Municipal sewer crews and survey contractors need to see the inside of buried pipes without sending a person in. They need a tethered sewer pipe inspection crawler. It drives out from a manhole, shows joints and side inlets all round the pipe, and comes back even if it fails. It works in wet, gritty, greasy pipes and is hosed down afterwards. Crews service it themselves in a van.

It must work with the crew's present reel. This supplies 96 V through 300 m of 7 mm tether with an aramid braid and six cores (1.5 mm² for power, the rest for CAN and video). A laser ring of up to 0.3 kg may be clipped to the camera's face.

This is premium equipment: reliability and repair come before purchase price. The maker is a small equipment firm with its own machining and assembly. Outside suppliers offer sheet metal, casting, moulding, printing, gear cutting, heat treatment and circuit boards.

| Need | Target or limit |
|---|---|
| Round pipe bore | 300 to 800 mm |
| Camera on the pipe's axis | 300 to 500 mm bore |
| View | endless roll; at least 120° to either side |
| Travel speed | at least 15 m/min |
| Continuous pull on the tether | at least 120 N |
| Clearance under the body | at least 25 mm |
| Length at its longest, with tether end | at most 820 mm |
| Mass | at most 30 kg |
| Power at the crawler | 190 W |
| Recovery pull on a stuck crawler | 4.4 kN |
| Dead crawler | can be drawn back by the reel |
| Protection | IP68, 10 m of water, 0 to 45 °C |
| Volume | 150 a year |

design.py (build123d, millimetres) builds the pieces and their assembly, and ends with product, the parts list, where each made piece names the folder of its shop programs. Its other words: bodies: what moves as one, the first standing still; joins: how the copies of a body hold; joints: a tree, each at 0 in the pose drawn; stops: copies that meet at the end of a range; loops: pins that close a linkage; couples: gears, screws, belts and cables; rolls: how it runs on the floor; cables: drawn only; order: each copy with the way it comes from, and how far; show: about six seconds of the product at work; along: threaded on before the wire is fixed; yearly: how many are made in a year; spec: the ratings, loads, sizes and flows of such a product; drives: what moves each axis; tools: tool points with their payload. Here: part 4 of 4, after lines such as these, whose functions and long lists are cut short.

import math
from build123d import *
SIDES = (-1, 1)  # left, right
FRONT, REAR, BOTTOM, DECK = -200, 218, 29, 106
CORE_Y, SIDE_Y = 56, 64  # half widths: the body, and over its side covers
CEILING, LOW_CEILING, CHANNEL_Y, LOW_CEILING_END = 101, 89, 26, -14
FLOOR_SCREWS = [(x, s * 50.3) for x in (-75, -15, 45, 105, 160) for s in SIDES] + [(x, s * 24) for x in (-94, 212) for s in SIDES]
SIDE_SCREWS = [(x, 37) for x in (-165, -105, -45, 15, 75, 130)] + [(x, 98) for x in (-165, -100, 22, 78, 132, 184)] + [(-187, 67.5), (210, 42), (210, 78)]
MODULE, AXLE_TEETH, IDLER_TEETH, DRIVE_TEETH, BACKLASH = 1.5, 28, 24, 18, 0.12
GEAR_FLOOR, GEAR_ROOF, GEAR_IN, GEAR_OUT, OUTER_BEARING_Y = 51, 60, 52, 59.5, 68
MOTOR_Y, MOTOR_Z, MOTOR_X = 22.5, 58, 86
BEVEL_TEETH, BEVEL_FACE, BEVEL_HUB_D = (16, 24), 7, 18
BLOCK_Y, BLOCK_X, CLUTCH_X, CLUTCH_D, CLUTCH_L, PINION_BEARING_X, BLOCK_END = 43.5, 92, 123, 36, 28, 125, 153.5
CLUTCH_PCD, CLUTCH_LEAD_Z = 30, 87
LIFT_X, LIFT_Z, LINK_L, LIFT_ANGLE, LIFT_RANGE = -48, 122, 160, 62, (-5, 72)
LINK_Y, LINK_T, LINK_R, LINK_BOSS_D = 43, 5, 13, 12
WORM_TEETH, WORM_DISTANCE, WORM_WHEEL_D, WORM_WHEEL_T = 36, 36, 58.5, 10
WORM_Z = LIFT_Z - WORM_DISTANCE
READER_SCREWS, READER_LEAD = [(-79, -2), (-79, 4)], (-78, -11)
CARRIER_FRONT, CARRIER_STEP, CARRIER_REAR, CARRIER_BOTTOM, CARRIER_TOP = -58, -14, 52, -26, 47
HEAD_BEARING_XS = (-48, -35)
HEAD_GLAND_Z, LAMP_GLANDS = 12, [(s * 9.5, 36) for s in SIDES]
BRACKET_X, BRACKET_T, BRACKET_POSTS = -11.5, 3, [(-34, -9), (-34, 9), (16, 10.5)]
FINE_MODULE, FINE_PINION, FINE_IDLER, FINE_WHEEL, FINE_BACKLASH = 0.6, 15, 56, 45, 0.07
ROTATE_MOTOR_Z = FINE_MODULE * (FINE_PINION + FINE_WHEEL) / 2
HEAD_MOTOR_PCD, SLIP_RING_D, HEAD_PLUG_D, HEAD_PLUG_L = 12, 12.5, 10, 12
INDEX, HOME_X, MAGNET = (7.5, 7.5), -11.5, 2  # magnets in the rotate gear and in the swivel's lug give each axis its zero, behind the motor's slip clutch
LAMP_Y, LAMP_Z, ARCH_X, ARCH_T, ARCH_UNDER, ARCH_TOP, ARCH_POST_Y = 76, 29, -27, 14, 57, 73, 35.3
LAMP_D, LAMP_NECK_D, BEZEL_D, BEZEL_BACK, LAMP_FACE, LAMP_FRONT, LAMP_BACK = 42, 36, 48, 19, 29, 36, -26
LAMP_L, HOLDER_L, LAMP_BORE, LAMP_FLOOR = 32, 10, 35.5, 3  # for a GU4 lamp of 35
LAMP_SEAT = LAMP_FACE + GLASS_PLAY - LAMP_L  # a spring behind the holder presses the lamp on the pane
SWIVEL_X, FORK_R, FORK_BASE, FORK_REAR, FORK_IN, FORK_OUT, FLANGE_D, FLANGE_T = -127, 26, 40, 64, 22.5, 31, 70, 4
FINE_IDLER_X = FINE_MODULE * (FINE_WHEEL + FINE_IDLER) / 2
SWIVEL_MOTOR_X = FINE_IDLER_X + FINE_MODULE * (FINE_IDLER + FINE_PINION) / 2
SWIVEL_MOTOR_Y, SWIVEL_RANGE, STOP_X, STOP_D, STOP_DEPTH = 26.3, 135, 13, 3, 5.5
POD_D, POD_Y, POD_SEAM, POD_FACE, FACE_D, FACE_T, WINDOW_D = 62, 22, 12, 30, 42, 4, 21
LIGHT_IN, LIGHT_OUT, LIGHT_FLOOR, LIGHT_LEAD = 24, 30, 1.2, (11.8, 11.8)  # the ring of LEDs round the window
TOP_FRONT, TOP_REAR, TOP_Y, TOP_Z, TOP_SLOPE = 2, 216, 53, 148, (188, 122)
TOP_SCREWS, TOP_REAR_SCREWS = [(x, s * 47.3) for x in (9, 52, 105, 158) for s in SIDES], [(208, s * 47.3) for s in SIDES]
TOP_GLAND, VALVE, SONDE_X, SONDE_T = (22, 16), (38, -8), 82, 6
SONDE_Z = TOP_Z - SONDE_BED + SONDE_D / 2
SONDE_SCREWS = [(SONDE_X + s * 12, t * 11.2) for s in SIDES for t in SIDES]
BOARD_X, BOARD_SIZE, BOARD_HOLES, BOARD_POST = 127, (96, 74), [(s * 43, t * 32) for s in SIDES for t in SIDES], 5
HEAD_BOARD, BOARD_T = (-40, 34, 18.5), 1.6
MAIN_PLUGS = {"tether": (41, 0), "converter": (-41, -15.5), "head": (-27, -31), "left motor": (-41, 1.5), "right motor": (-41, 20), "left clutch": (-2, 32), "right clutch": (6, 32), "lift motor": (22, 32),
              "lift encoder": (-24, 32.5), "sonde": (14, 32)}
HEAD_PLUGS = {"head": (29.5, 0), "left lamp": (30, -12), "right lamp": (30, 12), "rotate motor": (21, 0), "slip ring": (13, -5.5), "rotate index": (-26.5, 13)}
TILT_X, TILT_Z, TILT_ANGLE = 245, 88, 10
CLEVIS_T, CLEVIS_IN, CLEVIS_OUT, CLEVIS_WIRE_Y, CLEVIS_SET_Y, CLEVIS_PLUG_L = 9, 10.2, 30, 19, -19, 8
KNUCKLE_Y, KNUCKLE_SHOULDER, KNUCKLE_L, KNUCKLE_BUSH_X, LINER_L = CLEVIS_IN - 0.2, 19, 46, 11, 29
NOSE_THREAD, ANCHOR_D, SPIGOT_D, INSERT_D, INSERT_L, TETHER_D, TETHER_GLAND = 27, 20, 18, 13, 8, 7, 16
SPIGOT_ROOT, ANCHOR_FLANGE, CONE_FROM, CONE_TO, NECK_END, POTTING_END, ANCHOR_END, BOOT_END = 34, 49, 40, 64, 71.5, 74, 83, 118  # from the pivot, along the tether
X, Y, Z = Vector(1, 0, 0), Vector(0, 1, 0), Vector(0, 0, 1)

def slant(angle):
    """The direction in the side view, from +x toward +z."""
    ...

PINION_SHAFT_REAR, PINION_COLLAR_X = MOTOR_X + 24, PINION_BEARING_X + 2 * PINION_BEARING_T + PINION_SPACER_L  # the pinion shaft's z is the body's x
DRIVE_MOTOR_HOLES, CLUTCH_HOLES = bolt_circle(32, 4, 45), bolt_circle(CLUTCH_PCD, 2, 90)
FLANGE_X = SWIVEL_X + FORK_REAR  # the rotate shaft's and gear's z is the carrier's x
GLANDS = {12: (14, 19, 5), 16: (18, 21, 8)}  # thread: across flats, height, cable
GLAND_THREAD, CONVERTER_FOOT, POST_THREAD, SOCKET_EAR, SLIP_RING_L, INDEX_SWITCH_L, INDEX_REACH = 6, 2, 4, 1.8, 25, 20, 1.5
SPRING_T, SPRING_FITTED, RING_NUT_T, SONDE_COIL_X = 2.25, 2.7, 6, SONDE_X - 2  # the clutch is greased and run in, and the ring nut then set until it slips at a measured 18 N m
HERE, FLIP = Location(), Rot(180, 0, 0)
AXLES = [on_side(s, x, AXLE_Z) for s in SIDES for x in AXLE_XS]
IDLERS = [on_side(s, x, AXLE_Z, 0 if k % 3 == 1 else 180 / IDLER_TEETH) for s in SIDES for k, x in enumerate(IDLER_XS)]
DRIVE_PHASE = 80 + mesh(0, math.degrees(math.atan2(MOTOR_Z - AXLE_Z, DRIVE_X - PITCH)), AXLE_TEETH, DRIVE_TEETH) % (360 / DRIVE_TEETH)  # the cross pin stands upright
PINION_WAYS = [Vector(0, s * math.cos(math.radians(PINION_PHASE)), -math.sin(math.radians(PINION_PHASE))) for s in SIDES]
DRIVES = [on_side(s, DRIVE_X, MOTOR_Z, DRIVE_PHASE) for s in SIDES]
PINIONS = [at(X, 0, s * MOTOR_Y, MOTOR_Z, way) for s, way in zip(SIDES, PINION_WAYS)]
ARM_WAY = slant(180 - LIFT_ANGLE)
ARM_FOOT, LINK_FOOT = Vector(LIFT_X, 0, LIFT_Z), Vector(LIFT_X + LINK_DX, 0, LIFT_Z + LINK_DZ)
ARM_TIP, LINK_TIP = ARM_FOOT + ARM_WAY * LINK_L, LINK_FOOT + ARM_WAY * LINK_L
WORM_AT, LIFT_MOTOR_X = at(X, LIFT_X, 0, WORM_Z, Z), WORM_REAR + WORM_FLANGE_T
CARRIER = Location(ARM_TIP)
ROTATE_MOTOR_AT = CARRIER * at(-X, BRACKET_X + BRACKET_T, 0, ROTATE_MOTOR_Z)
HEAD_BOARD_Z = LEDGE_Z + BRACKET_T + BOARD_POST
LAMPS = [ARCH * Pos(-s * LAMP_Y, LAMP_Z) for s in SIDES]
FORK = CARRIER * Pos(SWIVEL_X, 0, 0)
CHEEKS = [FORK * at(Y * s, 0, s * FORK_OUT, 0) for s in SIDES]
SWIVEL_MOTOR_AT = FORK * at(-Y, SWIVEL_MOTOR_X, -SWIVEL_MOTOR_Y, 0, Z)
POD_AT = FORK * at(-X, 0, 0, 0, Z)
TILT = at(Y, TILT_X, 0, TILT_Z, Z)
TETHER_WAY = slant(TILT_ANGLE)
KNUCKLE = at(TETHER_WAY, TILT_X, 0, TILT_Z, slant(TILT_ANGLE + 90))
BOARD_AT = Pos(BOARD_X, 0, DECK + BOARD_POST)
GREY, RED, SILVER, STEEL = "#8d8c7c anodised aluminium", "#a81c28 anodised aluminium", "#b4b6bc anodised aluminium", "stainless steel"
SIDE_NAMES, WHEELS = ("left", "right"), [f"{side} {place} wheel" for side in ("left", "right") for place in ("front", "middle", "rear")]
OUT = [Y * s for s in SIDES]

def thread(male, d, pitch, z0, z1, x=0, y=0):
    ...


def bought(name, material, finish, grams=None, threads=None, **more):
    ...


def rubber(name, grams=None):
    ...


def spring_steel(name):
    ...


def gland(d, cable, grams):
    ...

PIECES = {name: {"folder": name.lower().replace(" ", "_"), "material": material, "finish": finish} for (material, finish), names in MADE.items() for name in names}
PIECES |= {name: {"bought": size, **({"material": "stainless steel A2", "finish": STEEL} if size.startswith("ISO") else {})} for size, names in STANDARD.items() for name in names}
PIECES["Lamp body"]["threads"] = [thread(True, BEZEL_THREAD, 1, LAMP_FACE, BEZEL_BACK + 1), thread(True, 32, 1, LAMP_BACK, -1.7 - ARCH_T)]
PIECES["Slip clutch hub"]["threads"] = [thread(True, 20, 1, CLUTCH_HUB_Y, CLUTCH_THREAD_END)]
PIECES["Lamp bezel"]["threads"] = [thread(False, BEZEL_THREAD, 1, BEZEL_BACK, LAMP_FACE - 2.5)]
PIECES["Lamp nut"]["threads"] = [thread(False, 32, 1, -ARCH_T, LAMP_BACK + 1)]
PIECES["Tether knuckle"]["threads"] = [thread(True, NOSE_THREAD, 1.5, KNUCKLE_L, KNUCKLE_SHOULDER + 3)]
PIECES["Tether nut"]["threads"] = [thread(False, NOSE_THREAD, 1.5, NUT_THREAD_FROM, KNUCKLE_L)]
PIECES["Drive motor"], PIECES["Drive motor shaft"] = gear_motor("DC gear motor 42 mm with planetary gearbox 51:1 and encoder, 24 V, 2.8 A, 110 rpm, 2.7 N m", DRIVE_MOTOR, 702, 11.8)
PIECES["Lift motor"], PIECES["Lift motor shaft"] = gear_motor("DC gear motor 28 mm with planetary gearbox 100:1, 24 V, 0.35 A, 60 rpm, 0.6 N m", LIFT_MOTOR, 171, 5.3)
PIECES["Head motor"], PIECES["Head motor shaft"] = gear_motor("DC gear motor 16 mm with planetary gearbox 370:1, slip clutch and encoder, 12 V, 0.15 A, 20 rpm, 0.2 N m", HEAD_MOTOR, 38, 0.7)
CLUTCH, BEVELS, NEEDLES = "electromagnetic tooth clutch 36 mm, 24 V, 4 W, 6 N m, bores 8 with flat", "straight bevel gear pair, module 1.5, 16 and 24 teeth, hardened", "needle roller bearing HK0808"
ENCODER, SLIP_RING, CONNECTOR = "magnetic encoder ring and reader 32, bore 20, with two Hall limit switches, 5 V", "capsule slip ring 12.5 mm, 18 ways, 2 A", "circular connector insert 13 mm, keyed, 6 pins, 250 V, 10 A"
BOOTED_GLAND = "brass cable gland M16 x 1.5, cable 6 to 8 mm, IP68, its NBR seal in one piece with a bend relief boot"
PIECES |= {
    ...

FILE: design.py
    "Rotate bore circlip": spring_steel("circlip DIN 472 28 x 1.2"), "Slip clutch spring": bought("disc spring DIN 2093 A 40, free height 3.15, 4480 N at 2.7", "spring steel", "blackened spring steel"),
    "Freewheel clutch coil": bought(CLUTCH, "steel and copper", "zinc steel", 115, [thread(False, 3, 0.5, 0, -8, x, y) for x, y in CLUTCH_HOLES]), "Freewheel clutch rotor": bought(CLUTCH, "steel C45", "steel", 85),
    "Slip clutch nut": bought("ring nut DIN 981 KM4, M20 x 1, 32 x 6", "steel C45", "blackened steel", threads=[thread(False, 20, 1, 0, RING_NUT_T)]),
    "Lift encoder ring": bought(ENCODER, "mild steel S235", "blackened steel", 20), "Lift encoder reader": bought(ENCODER, "PBT-GF30", "black plastic", 3),
    "Pivot bush": bought("flanged plain bush 8 x 10 x 5.5, flange 15, plastic", "filled pa6 with solid lubricant", "dark grey plastic", 0.4),
    "Slip ring": bought(SLIP_RING, "PBT-GF30", "black plastic", 7), "Slip ring rotor": bought(SLIP_RING, "PBT-GF30", "black plastic", 1),
    "Camera module": bought("colour camera module 1/4 inch with remote focus, 12 V, 1.5 W", "aluminium and glass", "black plastic", 14),
    "Ring light": bought("LED ring light 30 x 24 on an aluminium core, 12 V, 1.5 W, 180 lm, with leads", "aluminium", "white plastic", 1),
    "Ring light potting": bought("clear epoxy casting resin", "epoxy resin", "clear", 0.7),
    **{f"Head {half}": bought(f"micro circular connector, {half}, keyed, 16 ways, 3 A, with leads", "PBT-GF30", "black plastic", 1) for half in ("plug", "socket")},
    "Rotate index sensor": bought("Hall sensor in a threaded barrel M4 x 0.5 x 20, 3 to 24 V, open collector, with leads", "stainless steel 316", STEEL, 2, [thread(True, 4, 0.5, 0, INDEX_REACH + BRACKET_T)]),
    "Swivel index sensor": bought("flat Hall sensor 6 x 4 x 1.5, 3 to 24 V, open collector, with leads", "PBT-GF30", "black plastic", 0.1),
    "Camera window": bought("sapphire glass window 27 x 3", "glass", "clear"), "Lamp glass": bought("toughened glass window 41 x 3", "glass", "clear"),
    "Lamp": bought("reflector lamp GU4, 35 x 38, LED 2.5 W, 190 lm, 12 V", "pbt over aluminium", "white plastic", 15), "Lamp holder": bought("ceramic lamp holder GU4, 17 x 10, 24 V, 4 A, with leads", "ceramic", "white plastic", 5),
    "Lamp holder spring": bought("compression spring 0.9 x 16, free length 14, 4 coils, ends closed and ground, 0.8 N/mm", "stainless spring steel 301", STEEL),
    "Arch post": bought("aluminium round spacer M5 x 15, plain, outside 10", "aluminium", "aluminium"), "Arch cable tie": bought("black cable tie, 7.6 wide, UV-stabilised nylon", "pa66", "black plastic", 2),
    "Thermal pad": bought("thermal pad 14 x 10 x 1.5, soft silicone, 6 W/m K, insulating, self-adhesive on one side", "silicone", "grey rubber", 0.7),
    "Head lead gland": gland(16, "5 to 9", 26), "Lamp lead gland": gland(12, "3 to 6.5", 14),
    **dict.fromkeys(["Main board standoff", "Head board standoff"], bought(f"brass standoff M3 x {BOARD_POST}, stud 6, hexagon 5.5", "brass", "brass",
                                                                           threads=[thread(True, 3, 0.5, 0, -6), thread(False, 3, 0.5, BOARD_POST, BOARD_POST - POST_THREAD)])),
    "Converter": bought("DC-DC converter 43-160 V to 24 V, 200 W, 8.3 A, with base plate", "aluminium and epoxy", "black plastic", 75),
    "Sonde coil": bought("locating sonde coil 512 Hz, 6 x 24, 12 V, 0.5 W", "ferrite and copper", "copper", 4),
    "Fill valve": bought("pressure fill valve M10 x 1, with seal and cap", "brass", "black plastic", 14, [thread(True, 10, 1, 0, -8)]),
    "Tilt pin plug": bought("screw plug M10 x 1 x 8 with seal, stainless steel, hexagon socket 5", "stainless steel 316", STEEL, threads=[thread(True, 10, 1, 0, -CLEVIS_PLUG_L)]),
    **{f"Tether {half}": bought(f"{CONNECTOR}, {half}", "PBT-GF30", "black plastic", 3) for half in ("plug", "socket")},
    "Tether potting": bought("epoxy socketing resin for aramid rope", "epoxy resin", "dark grey plastic", 5),
    "Tether gland": bought(BOOTED_GLAND, "brass", "nickel-plated", 22, [thread(True, TETHER_GLAND, 1.5, 0, -GLAND_THREAD)]), "Tether boot": rubber(BOOTED_GLAND),
}


def copy(names, *numbers):
    """The copies with these numbers, of each piece in a list separated by commas."""
    return [f"{name}-{n}" for name in names.split(", ") for n in numbers or (1,)]


def every(names, count, first=1):
    return copy(names, *range(first, first + count))


def rings(use, *numbers):
    return copy(f"{use} bearing inner ring, {use} bearing outer ring", *numbers)


def join(how, first, second, *pairs):
    return [[f"{first}-{a}", f"{second}-{b}", how] for a, b in pairs or [(1, 1)]]


def alike(count):
    return [(n, n) for n in range(1, count + 1)]


def all_in(count, each=None):
    """Pairs for copies that all go into the first copy of another piece, or each so many into the next."""
    return [(n + 1, n // (each or count) + 1) for n in range(count)]


def hinge(name, on, point, axis, **more):
    return {"name": name, "type": "hinge", "on": on, "moves": name, "at": list(point), "axis": list(axis), **more}


def couple(follows, drive, ratio, *between):
    return {"follows": follows, "drive": drive, "ratio": ratio, "between": list(between)}


def put(copies, way=None, travel=40):
    return {"put": copies, **({"from": list(way), "travel": travel} if way else {})}


def pour(name):
    return {"put": copy(name), "in_place": "poured"}


def steer(copies, *moves):
    return {"put": copies, "path": [list(move) for move in moves]}


def unit(name, steps, way, travel=60):
    """Is built aside, and then goes in; a list of moves may stand for the way."""
    return [{"group": name, "steps": steps}, steer([f"@{name}"], *way) if isinstance(way, list) else put([f"@{name}"], way, travel)]


def both(names, each=1, travel=40):
    """From the left and from the right."""
    return [put(every(names, each, 1 + k * each), OUT[k], travel) for k in (0, 1)]


BODIES = {"frame": []}  # takes all that is not listed, also the idlers' needles, though they roll
JOINTS, COUPLES, JOINS = [], [], []
for n, name in enumerate(WHEELS, 1):
    BODIES[name] = copy("Axle, Axle gear, Gear key, Extender key, Hub key, Axle inboard bearing inner ring, Axle outboard bearing inner ring, Seal sleeve, Sleeve O-ring, Wheel extender, Grit shield, Wheel hub, Tyre, Wheel washer, Wheel screw", n)
    JOINTS.append(hinge(name, "frame", AXLES[n - 1].position + OUT[(n - 1) // 3] * OUTER_BEARING_Y, -Y))
for k, side in enumerate(SIDE_NAMES):
    rear, n = f"{side} rear wheel", k + 1
    train = [(rear, f"Axle gear-{3 * k + 3}", AXLE_TEETH)]  # from the rear wheel forward
    for span in (1, 0):
        for m in (3, 2, 1):
            number = 6 * k + 3 * span + m
            train.append((f"idler {number}", f"Idler gear-{number}", IDLER_TEETH))
            BODIES[train[-1][0]] = copy("Idler gear, Idler bearing cup", number)
            JOINTS.append(hinge(train[-1][0], "frame", IDLERS[number - 1].position + OUT[k] * CORE_Y, -Y))
        train.append((WHEELS[3 * k + span], f"Axle gear-{3 * k + span + 1}", AXLE_TEETH))
    COUPLES += [couple(b[0], a[0], -a[2] / b[2], b[1], a[1]) for a, b in zip(train, train[1:])]
    BODIES[f"{side} drive shaft"] = copy("Drive shaft, Bevel wheel, Bevel wheel pin", n) + every("Drive shaft bearing inner ring", 2, 2 * k + 1)
    BODIES[f"{side} pinion"] = copy("Pinion shaft, Pinion spacer, Bevel pinion, Bevel pinion pin, Pinion shaft circlip, Freewheel clutch rotor, Drive motor shaft", n) + every("Pinion bearing inner ring", 2, 2 * k + 1)
    JOINTS += [hinge(f"{side} drive shaft", "frame", DRIVES[k].position + OUT[k] * CORE_Y, -Y), hinge(f"{side} pinion", "frame", PINIONS[k].position + X * PINION_COLLAR_X, X)]
    COUPLES += [couple(f"{side} drive shaft", rear, -AXLE_TEETH / DRIVE_TEETH, f"Drive shaft-{n}", train[0][1]),
                couple(f"{side} pinion", f"{side} drive shaft", -SIDES[k] * BEVEL_TEETH[1] / BEVEL_TEETH[0], f"Bevel pinion-{n}", f"Bevel wheel-{n}")]

BODIES |= {
    "lift": copy("Lift shaft, Lift key, Slip clutch hub, Slip clutch plate, Slip clutch spring, Slip clutch nut, Worm wheel, Lift encoder ring, Arm brace") + every("Brace screw", 4)
    + every("Lift spacer, Lift bearing inner ring, Lift seal sleeve, Lift grit washer, Lift arm, Arm washer, Arm screw, Pivot bush", 2),
    "worm": copy("Worm, Worm set screw, Worm front bearing inner ring, Worm rear bearing inner ring, Lift motor shaft"),
    **{f"{side} link": copy("Lift link", n) + copy("Pivot bush", n + 2, n + 4) for n, side in enumerate(SIDE_NAMES, 1)},
    "carrier": copy("Head carrier, Carrier lid, Carrier lid seal, Rotate bracket, Head board, Head motor, Slip ring, Rotate index sensor, Rotate bearing spacer, Rotate bore circlip, Rotate shaft seal, Lamp arch, Arch cable tie") + copy("Head lead gland, Fill valve", 2)
    + every("Rotate motor screw, Rotate bearing outer ring, Arch post, Arch screw, Lamp body, Lamp nut, Lamp bezel, Lamp, Lamp holder, Lamp holder spring, Lamp holder snap ring, Lamp glass", 2) + every("Head board standoff, Head board screw", 3)
    + every("Pivot pin, Pivot screw, Lamp O-ring, Lamp lead gland", 4) + every("Carrier lid screw", 6),
    "rotate pinion": copy("Head pinion, Head motor shaft"),
    "rotate": copy("Head fork, Rotate shaft, Rotate gear, Rotate key, Rotate shaft circlip, Slip ring rotor, Head plug, Head socket, Index magnet, Swivel index sensor, Flange O-ring, Swivel stop pin, Head thrust washer") + copy("Head motor", 2)
    + copy("Seal sleeve, Sleeve O-ring", 7) + every("Swivel motor screw, Head socket screw", 2) + every("Flange screw", 4)
    + every("Rotate bearing inner ring, Cheek cover, Cheek cover seal, Cheek disc, Disc O-ring, Disc screw, Disc screw ring, Idler post, Swivel bearing outer ring, Trunnion O-ring", 2) + every("Cheek cover screw", 8),
    "swivel": copy("Camera pod, Pod front, Pod O-ring, Camera module, Camera window, Face ring, Ring light, Ring light potting, Light lead O-ring, Swivel gear, Hollow trunnion") + copy("Index magnet", 2)
    + every("Camera screw, Window O-ring, Swivel bearing inner ring, Trunnion seat O-ring, Trunnion set screw", 2) + every("Pod screw, Face ring screw", 4),
    "swivel idler": copy("Swivel idler"), "swivel pinion": copy("Head pinion, Head motor shaft", 2),
    "tether tilt": copy("Tether knuckle, Knuckle lead bush, Tether socket, Tether plug, Tether anchor, Anchor key, Anchor O-ring, Tether potting, Tether nut, Tether gland, Tether boot"),
}
LIFT_TRAVEL = [angle - LIFT_ANGLE for angle in LIFT_RANGE]  # between its two limit switches; the swivel's range is the controller's, and its lug meets the stop pin one degree further on
JOINTS += [
    hinge("lift", "frame", ARM_FOOT, Y, range=LIFT_TRAVEL), hinge("worm", "frame", WORM_AT.position, X), hinge("carrier", "lift", ARM_TIP, -Y),
    *[hinge(f"{side} link", "frame", LINK_FOOT + way * (LINK_Y + LINK_T / 2), Y) for side, way in zip(SIDE_NAMES, OUT)],
    hinge("rotate", "carrier", ARM_TIP + X * HEAD_BEARING_XS[1], X), hinge("rotate pinion", "carrier", ROTATE_MOTOR_AT.position, X),
    hinge("swivel", "rotate", FORK.position, Y, range=[-SWIVEL_RANGE, SWIVEL_RANGE]), hinge("swivel idler", "rotate", CHEEKS[0].position + X * FINE_IDLER_X, Y), hinge("swivel pinion", "rotate", SWIVEL_MOTOR_AT.position, Y),
    hinge("tether tilt", "frame", TILT.position, -Y, range=[-TILT_ANGLE, 90 - TILT_ANGLE], holds_by=["Tilt pin O-ring-1", "Tether knuckle-1"]),  # two O-rings hold the bare knuckle; in use the tether sets it
]
COUPLES += [couple("worm", "lift", WORM_TEETH, "Worm-1", "Worm wheel-1"), couple("rotate pinion", "rotate", -FINE_WHEEL / FINE_PINION, "Head pinion-1", "Rotate gear-1"),
            couple("swivel idler", "swivel", -FINE_WHEEL / FINE_IDLER, "Swivel idler-1", "Swivel gear-1"), couple("swivel pinion", "swivel idler", -FINE_IDLER / FINE_PINION, "Head pinion-2", "Swivel idler-1")]

# Each ball bearing is pressed on one ring and slides on the other, so that no force passes its balls as a shaft or a cover goes on or comes off; those pressed on a shaft are bought with clearance C3
# Lip seals, pivot bushes and spring pins are sold oversize, and are drawn at the size of their seats
for k, cover in enumerate(("Left cover", "Right cover")):
    JOINS += [pair for name in ("Axle outboard bearing outer ring", "Axle seal") for pair in join("press", name, cover, *[(3 * k + n, 1) for n in (1, 2, 3)])]
for inner, outer, pairs in [
    ("Axle inboard bearing inner ring", "Axle", alike(6)), ("Grit shield", "Wheel extender", alike(6)), ("Pinion block dowel", "Pinion block", all_in(2)), ("Lift housing dowel", "Lift housing", all_in(2)), ("Lift arm", "Lift shaft", all_in(2)),
    ("Side cover dowel", "Body", all_in(4)), ("Idler pin", "Body", all_in(12)), ("Idler bearing cup", "Idler gear", alike(12)), ("Drive shaft bearing inner ring", "Drive shaft", all_in(4, 2)),
    ("Bevel wheel pin", "Drive shaft", alike(2)), ("Bevel pinion pin", "Pinion shaft", alike(2)), ("Pinion bearing inner ring", "Pinion shaft", all_in(4, 2)),
    ("Motor plate dowel", "Pinion block", all_in(2)), ("Lift bearing inner ring", "Lift shaft", all_in(2)), ("Lift seal sleeve", "Lift shaft", all_in(2)),
    ("Lift shaft seal", "Lift housing", all_in(2)), *[(f"Worm {end} bearing inner ring", "Worm", alike(1)) for end in ("front", "rear")],
    ("Pivot bush", "Lift arm", alike(2)), ("Pivot bush", "Lift link", [(3, 1), (4, 2), (5, 1), (6, 2)]), ("Anchor key", "Tether anchor", alike(1)),
    ("Rotate bearing outer ring", "Head carrier", all_in(2)), ("Rotate shaft seal", "Head carrier", alike(1)), ("Swivel bearing outer ring", "Head fork", all_in(2)), ("Swivel stop pin", "Head fork", alike(1)),
]:
    JOINS += join("press", inner, outer, *pairs)
JOINS += join("glue", "Lift encoder ring", "Slip clutch hub") + join("glue", "Head pinion", "Head motor shaft", *alike(2)) + join("overmould", "Tyre", "Wheel hub", *alike(6)) + join("glue", "Sonde coil", "Top cover")
JOINS += join("glue", "Slip ring rotor", "Rotate shaft") + join("glue", "Slip ring", "Rotate bracket") + join("glue", "Head plug", "Rotate shaft")  # with dabs of silicone: each finds its own centre, and the air passes
JOINS += join("glue", "Index magnet", "Rotate gear") + join("glue", "Index magnet", "Hollow trunnion", (2, 1)) + join("glue", "Swivel index sensor", "Cheek cover", (1, 2))
JOINS += join("glue", "Ring light", "Face ring") + join("glue", "Ring light potting", "Face ring")
JOINS += join("glue", "Tether socket", "Tether knuckle") + join("glue", "Tether plug", "Tether anchor") + join("glue", "Tether potting", "Tether anchor")
JOINS += join("glue", "Seal sleeve", "Rotate shaft", (7, 1))  # with retaining compound; it comes off warm
JOINS += join("glue", "Thermal pad", "Heat block", *all_in(2)) + join("tie", "Arch cable tie", "Lamp arch")
JOINS += join("glue", "Clutch lead bush", "Motor plate", *all_in(2)) + join("glue", "Clevis lead bush", "Tether clevis") + join("glue", "Knuckle lead bush", "Tether knuckle")

# Each lead is threaded with its bare contacts, which are then clipped into their plug before the cover closes, and the gear cases are greased; neither is a step here
ORDER = [put(copy("Body")), *both("Side cover dowel", 2), *both("Idler pin", 6)]
for k, (side, way) in enumerate(zip(SIDE_NAMES, OUT)):
    n, axles, cover = k + 1, range(3 * k + 1, 3 * k + 4), f"{side.title()} cover"
    for m in axles:
        ORDER += unit(f"axle {m}", [put(copy("Axle", m)), put(rings("Axle inboard", m), -way), put(copy("Gear key", m), X), put(copy("Axle gear", m), way, 60)], way)
    for m in range(6 * k + 1, 6 * k + 7):
        ORDER += unit(f"idler {m}", [put(copy("Idler gear", m)), put(copy("Idler bearing cup, Idler bearing needles", m), way)], way)
    ORDER += unit(f"drive shaft {n}", [put(copy("Drive shaft", n)), put(rings("Drive shaft", 2 * n - 1), -way), put(rings("Drive shaft", 2 * n), way)], way)
    ORDER += [steer(copy("Bevel wheel", n), way * -14, Z * -70), put(copy("Bevel wheel pin", n), -slant(DRIVE_PHASE), 60)]
    ORDER += unit(cover, [put(copy(cover)), *[put(rings("Axle outboard", m), -way) for m in axles], put(copy("Side cover seal", n), -way)], way)
ORDER += [*both("Side cover screw", len(SIDE_SCREWS)), *both("Sleeve O-ring", 3), *both("Seal sleeve", 3), *both("Axle seal", 3), *both("Lowering grip"), *both("Grip screw", 2)]

SLIP_CLUTCH = [put(copy("Slip clutch hub")), put(copy("Lift encoder ring"), -Y), *[put(copy(name), Y) for name in ("Worm wheel", "Slip clutch plate", "Slip clutch spring", "Slip clutch nut")]]
ORDER += unit("lift gearbox", [
    put(copy("Lift housing")), put(every("Lift housing dowel", 2), -Z), *unit("slip clutch", SLIP_CLUTCH, -Z), *unit("lift shaft", [put(copy("Lift shaft")), put(copy("Lift key"), ARM_WAY)], Y, 90), *both("Lift spacer"),
    *[put(rings("Lift", k + 1), OUT[k]) for k in (0, 1)], *both("Lift seal sleeve"), *both("Lift shaft seal"), *both("Lift grit washer"), put(copy("Lift housing seal"), -Z),
    *[step for n, way in enumerate(OUT, 1) for step in unit(f"arm {n}", [put(copy("Lift arm", n)), put(copy("Pivot bush", n), -way)], way)],
    *both("Arm washer"), *both("Arm screw"), put(copy("Arm brace"), slant(90 - LIFT_ANGLE), 60), *both("Brace screw", 2)], Z)
ORDER += unit("worm drive", [
    put(copy("Worm carrier")), *unit("worm", [put(copy("Worm")), put(rings("Worm front"), -X), put(rings("Worm rear"), X)], X, 80),
    *unit("lift motor", [put(copy("Lift motor flange")), put(copy("Lift motor, Lift motor shaft"), X), put(every("Lift motor screw", 2), -X)], X),
    put(every("Lift flange screw", 2), X), put(copy("Worm set screw"), -Z), put(copy("Lift encoder reader"), Z), put(every("Reader screw", 2), Z)], -Z, 110)
ORDER += [put(every("Lift housing screw", 4), -Z, 100)]

DRIVE_UNIT = [put(copy("Pinion block")), put(every("Motor plate dowel", 2), -X)]
for n, way in enumerate(PINION_WAYS, 1):
    DRIVE_UNIT += unit(f"pinion shaft {n}", [put(copy("Pinion shaft", n)), put(rings("Pinion", 2 * n), -X, 50), put(copy("Pinion spacer", n), -X, 50), put(rings("Pinion", 2 * n - 1), -X), put(copy("Pinion shaft circlip", n), -X)], X)
    DRIVE_UNIT += [put(copy("Pinion bore circlip", n), X), put(copy("Freewheel clutch coil, Freewheel clutch rotor", n), -X), put(every("Clutch screw", 2, 2 * n - 1), X, 50), put(copy("Bevel pinion", n), X), put(copy("Bevel pinion pin", n), way)]
DRIVE_UNIT += unit("drive motors", [put(copy("Motor plate")), put(every("Clutch lead bush", 2), -X), *[put(copy("Drive motor, Drive motor shaft", n), -X) for n in (1, 2)], put(every("Drive motor screw", 8), X)], -X) + [put(every("Motor plate screw", 3), -X, 160)]
ORDER += unit("drive unit", DRIVE_UNIT, [X * -12, Z * -100]) + [put(every("Pinion block dowel", 2), Z), put(every("Pinion block screw", 4), Z)]

ORDER += unit("tether joint", [
    put(copy("Tether clevis")), put(copy("Clevis lead bush"), -X), *unit("knuckle", [put(copy("Tether knuckle")), put(copy("Knuckle lead bush"), TETHER_WAY)], X),
    *unit("tilt pin", [put(copy("Tilt pin")), put(copy("Tilt pin large O-ring"), Y, 70), put(every("Tilt pin O-ring", 2), Y, 70)], -Y, 70),
    put(copy("Tilt pin set screw"), Z), put(copy("Tether socket"), TETHER_WAY), put(copy("Clevis O-ring"), -X)], X)  # the socket is pushed in, not turned, once its leads lie in the pin
ORDER += [put(every("Clevis screw", 4), X), put(copy("Tilt pin plug"), Y), put(copy("Converter"), Z), put(every("Converter screw", 4), Z)]
ORDER += [put(copy("Heat block"), Z), put(every("Heat block screw", 2), Z), put(every("Thermal pad", 2), Z)]  # block and converter are bedded in thermal paste
ORDER += [put(every("Main board standoff", 4), Z), put(copy("Main board"), Z), put(every("Main board screw", 4), Z)]
ORDER += unit("top cover", [put(copy("Top cover")), put(copy("Sonde coil"), Z), *unit("sonde cover", [put(copy("Sonde cover")), put(copy("Sonde cover seal"), -Z)], Z), put(every("Sonde cover screw", len(SONDE_SCREWS)), Z),
                            put(copy("Fill valve, Head lead gland"), Z), put(copy("Top cover seal"), -Z)], Z)
ORDER += [put(every("Top cover screw", len(TOP_SCREWS)) + every("Top cover rear screw", 2), Z, 60), put(copy("Bottom cover seal"), -Z), put(copy("Bottom cover"), -Z), put(every("Bottom cover screw", len(FLOOR_SCREWS)), -Z)]

FACE_UNIT = [put(copy("Face ring")), put(copy("Ring light"), -X), pour("Ring light potting")]
POD_UNIT = [put(copy("Pod front")), put(copy("Camera module"), X), put(every("Camera screw", 2), X),
            *[put(copy(name, n), -X) for name, n in (("Window O-ring", 1), ("Camera window", 1), ("Window O-ring", 2), ("Light lead O-ring", 1))], *unit("face", FACE_UNIT, -X),
            put(every("Face ring screw", 4), -X), put(copy("Pod O-ring"), X), put(copy("Camera pod"), X, 60), put(every("Pod screw", 4), -X)]
SHAFT_UNIT = [put(copy("Rotate shaft")), put(copy("Sleeve O-ring", 7), X, 60), put(copy("Seal sleeve", 7), X, 60), put(copy("Head thrust washer"), X, 60),
              put(copy("Slip ring, Slip ring rotor"), X), put(copy("Head plug"), -X)]  # the rotor's leads are joined to the plug while the shaft lies on the bench
HEAD_UNIT = [
    put(copy("Head fork")), put(copy("Swivel stop pin"), Y), put(copy("Head motor, Head motor shaft", 2), Y, 80), put(every("Swivel motor screw", 2), -Y), put(copy("Head socket"), X), put(every("Head socket screw", 2), X),
    *both("Trunnion O-ring"), *[put(rings("Swivel", k + 1), OUT[k]) for k in (0, 1)],
    *unit("pod", POD_UNIT, -X, 80), *[step for k, name in enumerate(("Swivel gear", "Hollow trunnion")) for step in unit(f"trunnion {k + 1}", [put(copy(name)), put(copy("Trunnion seat O-ring", k + 1), -OUT[k])], OUT[k])],
    put(every("Trunnion set screw", 2), -Z), put(copy("Index magnet", 2), Y), put(copy("Head pinion", 2), -Y), *both("Idler post"), put(copy("Swivel idler"), -Y),
    *[step for k in (0, 1) for step in unit(f"cheek cover {k + 1}", [put(copy("Cheek cover", k + 1)), put(copy("Cheek cover seal", k + 1) + copy("Swivel index sensor") * k, -OUT[k])], OUT[k])],
    *both("Cheek cover screw", 4), *both("Disc O-ring"), *both("Cheek disc"), *[put(copy("Disc screw, Disc screw ring", k + 1), OUT[k]) for k in (0, 1)], put(copy("Flange O-ring"), X), *unit("rotate shaft", SHAFT_UNIT, X), put(every("Flange screw", 4), X)]
BRACKET_UNIT = [put(copy("Rotate bracket")), put(copy("Rotate index sensor"), X, 60), put(copy("Head motor, Head motor shaft"), X, 60), put(every("Rotate motor screw", 2), -X), put(copy("Head pinion"), -X)]
LAMP_UNIT = [put(copy("Lamp arch")), put(every("Lamp body", 2), -X), put(every("Lamp nut", 2), X), put(every("Lamp lead gland", 2), X),
             *[put(every(name, 2), -X, 60) for name in ("Lamp holder spring", "Lamp holder", "Lamp holder snap ring", "Lamp")],
             put(copy("Lamp O-ring", 1, 3), -X), put(every("Lamp glass", 2), -X), put(copy("Lamp O-ring", 2, 4), -X), put(every("Lamp bezel", 2), -X), {"put": copy("Arch cable tie"), "in_place": "tied"}]
CARRIER_UNIT = [
    put(copy("Head carrier")), put(rings("Rotate", 2), -X), put(copy("Rotate bearing spacer"), -X), put(rings("Rotate", 1), -X), put(copy("Rotate bore circlip"), -X), put(copy("Rotate shaft seal"), -X), *unit("head", HEAD_UNIT, -X, 90),
    put(copy("Rotate key"), Z, 70), *unit("rotate gear", [put(copy("Rotate gear")), put(copy("Index magnet"), X)], [X * 43, Z * 80]), steer(copy("Rotate shaft circlip"), X * 30, Z * 80),
    *unit("rotate drive", BRACKET_UNIT, [X * 8, Z * 80]), put(every("Head board standoff", 3), Z),
    put(copy("Head board"), Z), put(every("Head board screw", 3), Z), put(copy("Head lead gland", 2) + copy("Lamp lead gland", 3, 4), X), *unit("lid", [put(copy("Carrier lid")), put(copy("Carrier lid seal"), -Z)], Z),
    put(every("Carrier lid screw", 6), Z), put(copy("Fill valve", 2), -Z), put(every("Arch post", 2), Z), *unit("lamps", LAMP_UNIT, Z, 90), put(every("Arch screw", 2), Z, 60)]
ORDER += [*unit("carrier", CARRIER_UNIT, Z, 100), *both("Pivot pin"), *both("Pivot screw")]
for n, way in enumerate(OUT, 1):
    ORDER += unit(f"link {n}", [put(copy("Lift link", n)), put(copy("Pivot bush", n + 2, n + 4), -way)], way)
    ORDER += [put(copy("Pivot pin", n + 2, n + 4), way, 12), put(copy("Pivot screw", n + 2, n + 4), way, 22)]
for n in range(1, 7):
    way = OUT[(n - 1) // 3]
    ORDER += [put(copy("Extender key", n), X, 10), *unit(f"extender {n}", [put(copy("Wheel extender", n)), put(copy("Grit shield", n), -way), put(copy("Hub key", n), X)], way)]
    ORDER += unit(f"wheel {n}", [put(copy("Wheel hub", n)), put(copy("Tyre", n), way)], way)  # the tyre is vulcanised on its hub in the mould, not pushed on
    ORDER += [put(copy("Wheel washer", n), way), put(copy("Wheel screw", n), way, 60)]
# Gland, nut and anchor are slipped onto the tether and pushed back while its cores are soldered to the plug. The anchor is then drawn forward onto the plug, so no slack has to be stowed,
# and filled from below with a needle through its open tail, where the air leaves. The gland is screwed in last
ORDER += unit("tether end", [
    put(copy("Tether anchor")), put(copy("Anchor key"), slant(TILT_ANGLE + 90)), put(copy("Anchor O-ring"), -TETHER_WAY), put(copy("Tether nut"), TETHER_WAY, 60), put(copy("Tether plug"), -TETHER_WAY),
    pour("Tether potting"), put(copy("Tether gland, Tether boot"), TETHER_WAY)], TETHER_WAY)


def cable(d, *through, finish="black rubber"):
    return {"d": d, "finish": finish, "through": [[body, list(point), list(Vector(way).normalized())] for body, point, way in through]}


def run(body, place, d, *points):
    """The stations of a lead that is laid from corner to corner, with bends of three diameters and a little more."""
    points = [(place * Pos(p)).position for p in points]
    ways = [(b - a).normalized() for a, b in zip(points, points[1:])]
    stations = [(body, points[0], ways[0])]
    for corner, before, after in zip(points[1:], ways, ways[1:]):
        leg = 3.2 * d * math.tan(math.radians(before.get_angle(after)) / 2)
        stations += [(body, corner - before * leg, before), (body, corner + after * leg, after)]
    return stations + [(body, points[-1], ways[-1])]


def lead(body, place, d, *points):
    return cable(d, *run(body, place, d, *points), finish="grey plastic")


def from_main_board(plug, d, z, *points, pin=0):
    x, y = MAIN_PLUGS[plug]
    return lead("frame", HERE, d, (BOARD_X + x + pin, y, MAIN_TOP), (BOARD_X + x + pin, y, z), *points)


def from_head_board(plug, d, *points):
    x, y = HEAD_PLUGS[plug]
    return lead("carrier", CARRIER, d, *([(x, y, HEAD_TOP + 1)] if x > 25 else [(x, y, HEAD_TOP), (x, y, HEAD_LEADS_Z)]), *points)


def along_tether(z):
    return KNUCKLE.position + TETHER_WAY * z


DRIVE_PLUG_X, DRIVE_PLUG_Z = MOTOR_X - 135, MOTOR_Z - 8.4
MAIN_TOP, HEAD_TOP = BOARD_AT.position.Z + BOARD_T, HEAD_BOARD_Z + BOARD_T
HEAD_LEADS_Z, FORK_LEADS_X, CHEEK_LEADS_Y = HEAD_TOP + 11.3, FORK_REAR - 2, FORK_OUT + 4.5
LAMP_LOOPS = [[((88, -13, 53), (0, -0.35, 1)), ((70, -31, 69), (-0.9, -1, 0)), ((51, -60, 53), (-0.45, -0.8, -1))],
              [((88, 25, 43), (0, 1, 0.45)), ((72, 44, 49), (-1, 0.3, 0))]]  # both leads arch over the links, which rise behind the carrier as the lift folds

# Supply. The reel gives a fixed 96 V (within 2%, isolated from earth), up to 3 A for any time; its stop button cuts this supply, and with it every drive. The clutches then open, and the worm holds the lift.
#   The longest tether, 300 m with cores of 1.5 mm2, has 7 ohm: the plug sees 96 V at rest and 79 V at 190 W, and never more than the reel gives. Its suppressor stands off 100 V, capacitor and converter bear 160.
#   The reel's breaker latches off after a second above 3 A; into a short it gives 13 A or more until then, which opens the crawler's fuse. The tether's contacts bear 10 A.
#   96 V: tether, J1, fuse 5 A, suppressor, 47 uF with a bleeder (3 s), a Hall current sensor, J2, converter.  24 V, 8.3 A: converter, J2.  12 V, 2 A and 5 V, 0.5 A: step-down modules on the main board.  3.3 V: a regulator on each board.
#   The 12 V module, and the clutches with the lift, each have a fuse of 2 A behind the converter.
# Main board: drive motors (2.8 A, 5.6 A peak) on a DRV8874 each, with their encoders, J4 and J5; clutches (0.17 A) on a MOSFET each, J6 and J7; lift motor (0.35 A) on a DRV8871, J8;
#   lift encoder and both limit switches, J9; sonde coil on a MOSFET, J10; head lead (12 V, CAN, video), J3.
#   No lead fits a wrong socket within its reach: converter Micro-Fit 8, head Nano-Fit 6, drive motors Micro-Fit 6, clutches PH 2, lift motor XH 2, lift encoder PH 6, sonde ZH 2.
#   Left and right have one pin-out. The tether's Micro-Fit 6 lies at the other end of the board, beyond the motors' leads, and its own lead is too short for their sockets.
#   The controller measures the tether's current, and cuts back the drives' duty at 2.4 A (2 A on a short tether), which is 7.2 A at 24 V. Of this 1.4 A is kept for the rest, so both drives
#   have their rated torque at full speed, and their peak torque up to half duty.
#   Each drive bridge has 9 K/W to the body: it runs 21 K above it at 2.8 A, and 85 K at 5.6 A.
#   CAN runs on LTC2875, which bear 25 V between the grounds; the tether's return core drops 8.4 V at most.
#   Inclinometer and pressure sensor sit on the board. Its LED is for service, with the cover off.
# Head board: head lead, J1; lamps (0.21 A each) on one MOSFET, J2 and J3; rotate motor (0.15 A) on a DRV8871, with its encoder, J4; rotate index sensor, J6; a pressure sensor on the board.
#   Through J5, the slip ring and the head's plug: swivel motor on a DRV8871, its encoder and index sensor, the camera, and the ring light (0.13 A) on a MOSFET of its own.
# Chassis and head are each filled to 0.15 bar through their own valve, and a fall at either sensor shows a leak; the lamps' leads are vented cable, so the lamps share the head's air.
CABLES = [
    cable(TETHER_D, ("tether tilt", along_tether(CONE_TO), TETHER_WAY), ("tether tilt", along_tether(BOOT_END), TETHER_WAY), ("frame", (480, 0, 62), slant(-30)), ("frame", (680, 0, TETHER_D / 2), X)),
    cable(2.5, ("tether tilt", along_tether(KNUCKLE_SHOULDER), -TETHER_WAY),
          *run("frame", HERE, 2.5, (TILT_X, 8, TILT_Z), (TILT_X, CLEVIS_WIRE_Y, TILT_Z), (183, CLEVIS_WIRE_Y, TILT_Z), (183, 14, 139), (BOARD_X + MAIN_PLUGS["tether"][0], 0, 139),
               (BOARD_X + MAIN_PLUGS["tether"][0], 0, MAIN_TOP)), finish="grey plastic"),
    from_main_board("converter", 3.5, 142, (58, -22, 142), (58, -22, DECK + 14)),
    from_main_board("head", 4, 143, (72, -31, 142.5), (45, -31, 127), (*TOP_GLAND, 127), (*TOP_GLAND, TOP_Z - GLAND_THREAD)),
    from_main_board("left motor", 4, 142, (54, 3, 139), (46, 23, 116), (46, 23, 85), (10, 33, 85), (-68, 33, 82), (-72, 8, 56), (-68, -MOTOR_Y, DRIVE_PLUG_Z), (DRIVE_PLUG_X, -MOTOR_Y, DRIVE_PLUG_Z)),

    from_main_board("right motor", 4, 142, (53, 26, 141.5), (53, 27, 84), (20, 39, 82), (-63, 39, 80), (-63, MOTOR_Y, DRIVE_PLUG_Z), (DRIVE_PLUG_X, MOTOR_Y, DRIVE_PLUG_Z)),
    from_main_board("left clutch", 2, 128, (66, 29, 128), (66, 19, 112), (66, 19, 94), (77, 6, 95), (77, -MOTOR_Y, CLUTCH_LEAD_Z), (BLOCK_X + 7, -MOTOR_Y, CLUTCH_LEAD_Z), (BLOCK_X + 7, -MOTOR_Y, MOTOR_Z + CLUTCH_D / 2)),
    from_main_board("right clutch", 2, 131, (68, 30, 131), (68, MOTOR_Y, CLUTCH_LEAD_Z), (BLOCK_X + 7, MOTOR_Y, CLUTCH_LEAD_Z), (BLOCK_X + 7, MOTOR_Y, MOTOR_Z + CLUTCH_D / 2)),
    from_main_board("lift motor", 2, 134, (62, 28, 134), (62, 20, 90), (72, 14, 86), (72, 0, WORM_Z + 5.6), (LIFT_MOTOR_X + 73.8, 0, WORM_Z + 5.6)),
    from_main_board("lift encoder", 2, 136, (38, 28, 136), (38, 24, 94), (2, 28.5, 94), (-8, 28.5, 83), (-52, 28.5, 83), (-79, 22, 64), (*READER_LEAD, 62), (*READER_LEAD, CEILING)),
    *[from_main_board("sonde", 0.8, 130, (SONDE_X + 13.5, s, 130), (SONDE_X + 13.5, s, SONDE_Z), (SONDE_COIL_X + 11, s, SONDE_Z), pin=-s) for s in SIDES],
    cable(8, ("frame", (*TOP_GLAND, TOP_Z + GLANDS[16][1]), Z), ("lift", (60, TOP_GLAND[1], 258), slant(110)), ("carrier", ARM_TIP + (CARRIER_REAR + GLANDS[16][1], 0, HEAD_GLAND_Z), -X)),  # 222 between the glands, so that it bends on 4 diameters or more at any height of the lift
    from_head_board("head", 2, (39.5, 0, HEAD_TOP + 1), (39.5, 0, HEAD_GLAND_Z), (CARRIER_REAR - GLAND_THREAD + 1, 0, HEAD_GLAND_Z)),
    from_head_board("rotate motor", 1, (37, -2, HEAD_LEADS_Z), (37, -2, ROTATE_MOTOR_Z - 3.2), (33, -2, ROTATE_MOTOR_Z - 3.2)),
    from_head_board("slip ring", 1.2, (37, -6, HEAD_LEADS_Z), (37, -6, 0), (22, 0, 0), (BRACKET_X + SLIP_RING_L, 0, 0)),
    from_head_board("rotate index", 1, (37, INDEX[0], HEAD_LEADS_Z), (37, *INDEX), (BRACKET_X - INDEX_REACH + INDEX_SWITCH_L, *INDEX)),
    *[from_head_board(f"{side} lamp", 1.5, (38, 1.2 * y, HEAD_TOP + 1), (43, y, z), (CARRIER_REAR - GLAND_THREAD + 1, y, z)) for side, (y, z) in zip(SIDE_NAMES, LAMP_GLANDS)],
    *[cable(5, *[("carrier", ARM_TIP + point, way) for point, way in [((CARRIER_REAR + GLANDS[12][1], y, z), X), *loop, ((ARCH_X - LAMP_BACK + GLANDS[12][1], s * LAMP_Y, LAMP_Z), -X)]])
      for s, (y, z), loop in zip(SIDES, LAMP_GLANDS, LAMP_LOOPS)],
    *[lead("carrier", place, 3, (0, 0, LAMP_BACK - GLANDS[12][1]), (0, 0, LAMP_SEAT - HOLDER_L)) for place in LAMPS],
    lead("rotate", CARRIER, 2.5, (BRACKET_X - 8, 0, 0), (FLANGE_X + HEAD_PLUG_L, 0, 0)),
    lead("rotate", FORK, 1, (FORK_LEADS_X, 5.4, 0), (FORK_LEADS_X, 19, 0), (SWIVEL_MOTOR_X, 19, 3), (SWIVEL_MOTOR_X, 14.6, 3)),
    lead("rotate", FORK, 0.8, (FORK_LEADS_X, 5, 2), (FORK_LEADS_X, 20.5, 1), (SWIVEL_MOTOR_X, 21, 1), (SWIVEL_MOTOR_X, CHEEK_LEADS_Y, 2), (FINE_IDLER_X, CHEEK_LEADS_Y, 8), (HOME_X, CHEEK_LEADS_Y + 0.7, 8), (HOME_X, CHEEK_LEADS_Y + 0.7, 3)),
    *[cable(d, *run("rotate", FORK, d, (FORK_LEADS_X, 4.5, z - 2), (FORK_LEADS_X, 17, z - 2), (SWIVEL_MOTOR_X, 19, z - 2), (SWIVEL_MOTOR_X, CHEEK_LEADS_Y, z - 2), (FINE_IDLER_X, CHEEK_LEADS_Y, z - 8), (8, CHEEK_LEADS_Y, z - 2)),
            *run("swivel", POD_AT, d, (z, FORK_OUT, 0), *inside), finish="grey plastic")
      for d, z, inside in ((1, -0.5, [(-0.5, 9, 0)]), (0.6, 0.5, [(0.5, 10, 0), (5, 9.2, 3), (7.5, 7.5, 6.7), (*LIGHT_LEAD, 6.7), (*LIGHT_LEAD, POD_FACE + LIGHT_FLOOR)]))],  # camera, ring light
]

product = {
    "name": "Sewer pipe inspection crawler",
    "yearly": 150,
    "pieces": PIECES, "bodies": BODIES, "joins": JOINS, "joints": JOINTS, "couples": COUPLES,
    "loops": [{"between": [f"{side} link", "carrier"], "at": list(LINK_TIP + way * (LINK_Y + LINK_T / 2)), "axis": list(Y)} for side, way in zip(SIDE_NAMES, OUT)],
    "stops": [{"joint": "tether tilt", "at": angle, "between": ["Tether knuckle-1", "Tether clevis-1"]} for angle in (-TILT_ANGLE, 90 - TILT_ANGLE)],
    "rolls": {"along": list(-X), "wheels": [[name, f"Tyre-{n}"] for n, name in enumerate(WHEELS, 1)]},
    "drives": [
        *[{"joint": f"{side} rear wheel", "by": copy("Drive motor, Drive motor shaft", n), "rated": 5.8, "peak": 11, "speed": 280} for n, side in enumerate(SIDE_NAMES, 1)],
        {"joint": "lift", "by": copy("Lift motor, Lift motor shaft"), "rated": 8, "peak": 12, "speed": 10},
        *[{"joint": name, "by": copy("Head motor, Head motor shaft", n), "rated": 0.5, "peak": 0.9, "speed": 40} for n, name in enumerate(("rotate", "swivel"), 1)]],
    "tools": [{"on": "Face ring-1", "at": list((POD_AT * Pos(0, 0, POD_FACE + FACE_T)).position), "payload_kg": 0.3}],
    "cables": CABLES,
    "order": ORDER,
    "show": [{"light": True, "seconds": 0.5}, {"move": {"roll": 300}, "seconds": 1.5}, {"move": {"swivel": 80}, "seconds": 0.8}, {"move": {"rotate": 360}, "seconds": 1.6},
             {"move": {"swivel": 0, "lift": -60}, "seconds": 1.2}, {"move": {"lift": 0, "roll": 0}, "seconds": 1.4}],
    "spec": {"grams": 25000, "volts": 96, "watts": 190, "ip": 68, "use": "outdoor, wet", "celsius": [0, 45],
             "loads": [{"on": "Tether anchor-1", "newtons": 4400, "way": list(TETHER_WAY), "at": list(along_tether(CONE_TO))}]},  # the tether's pull on a crawler that is stuck
}
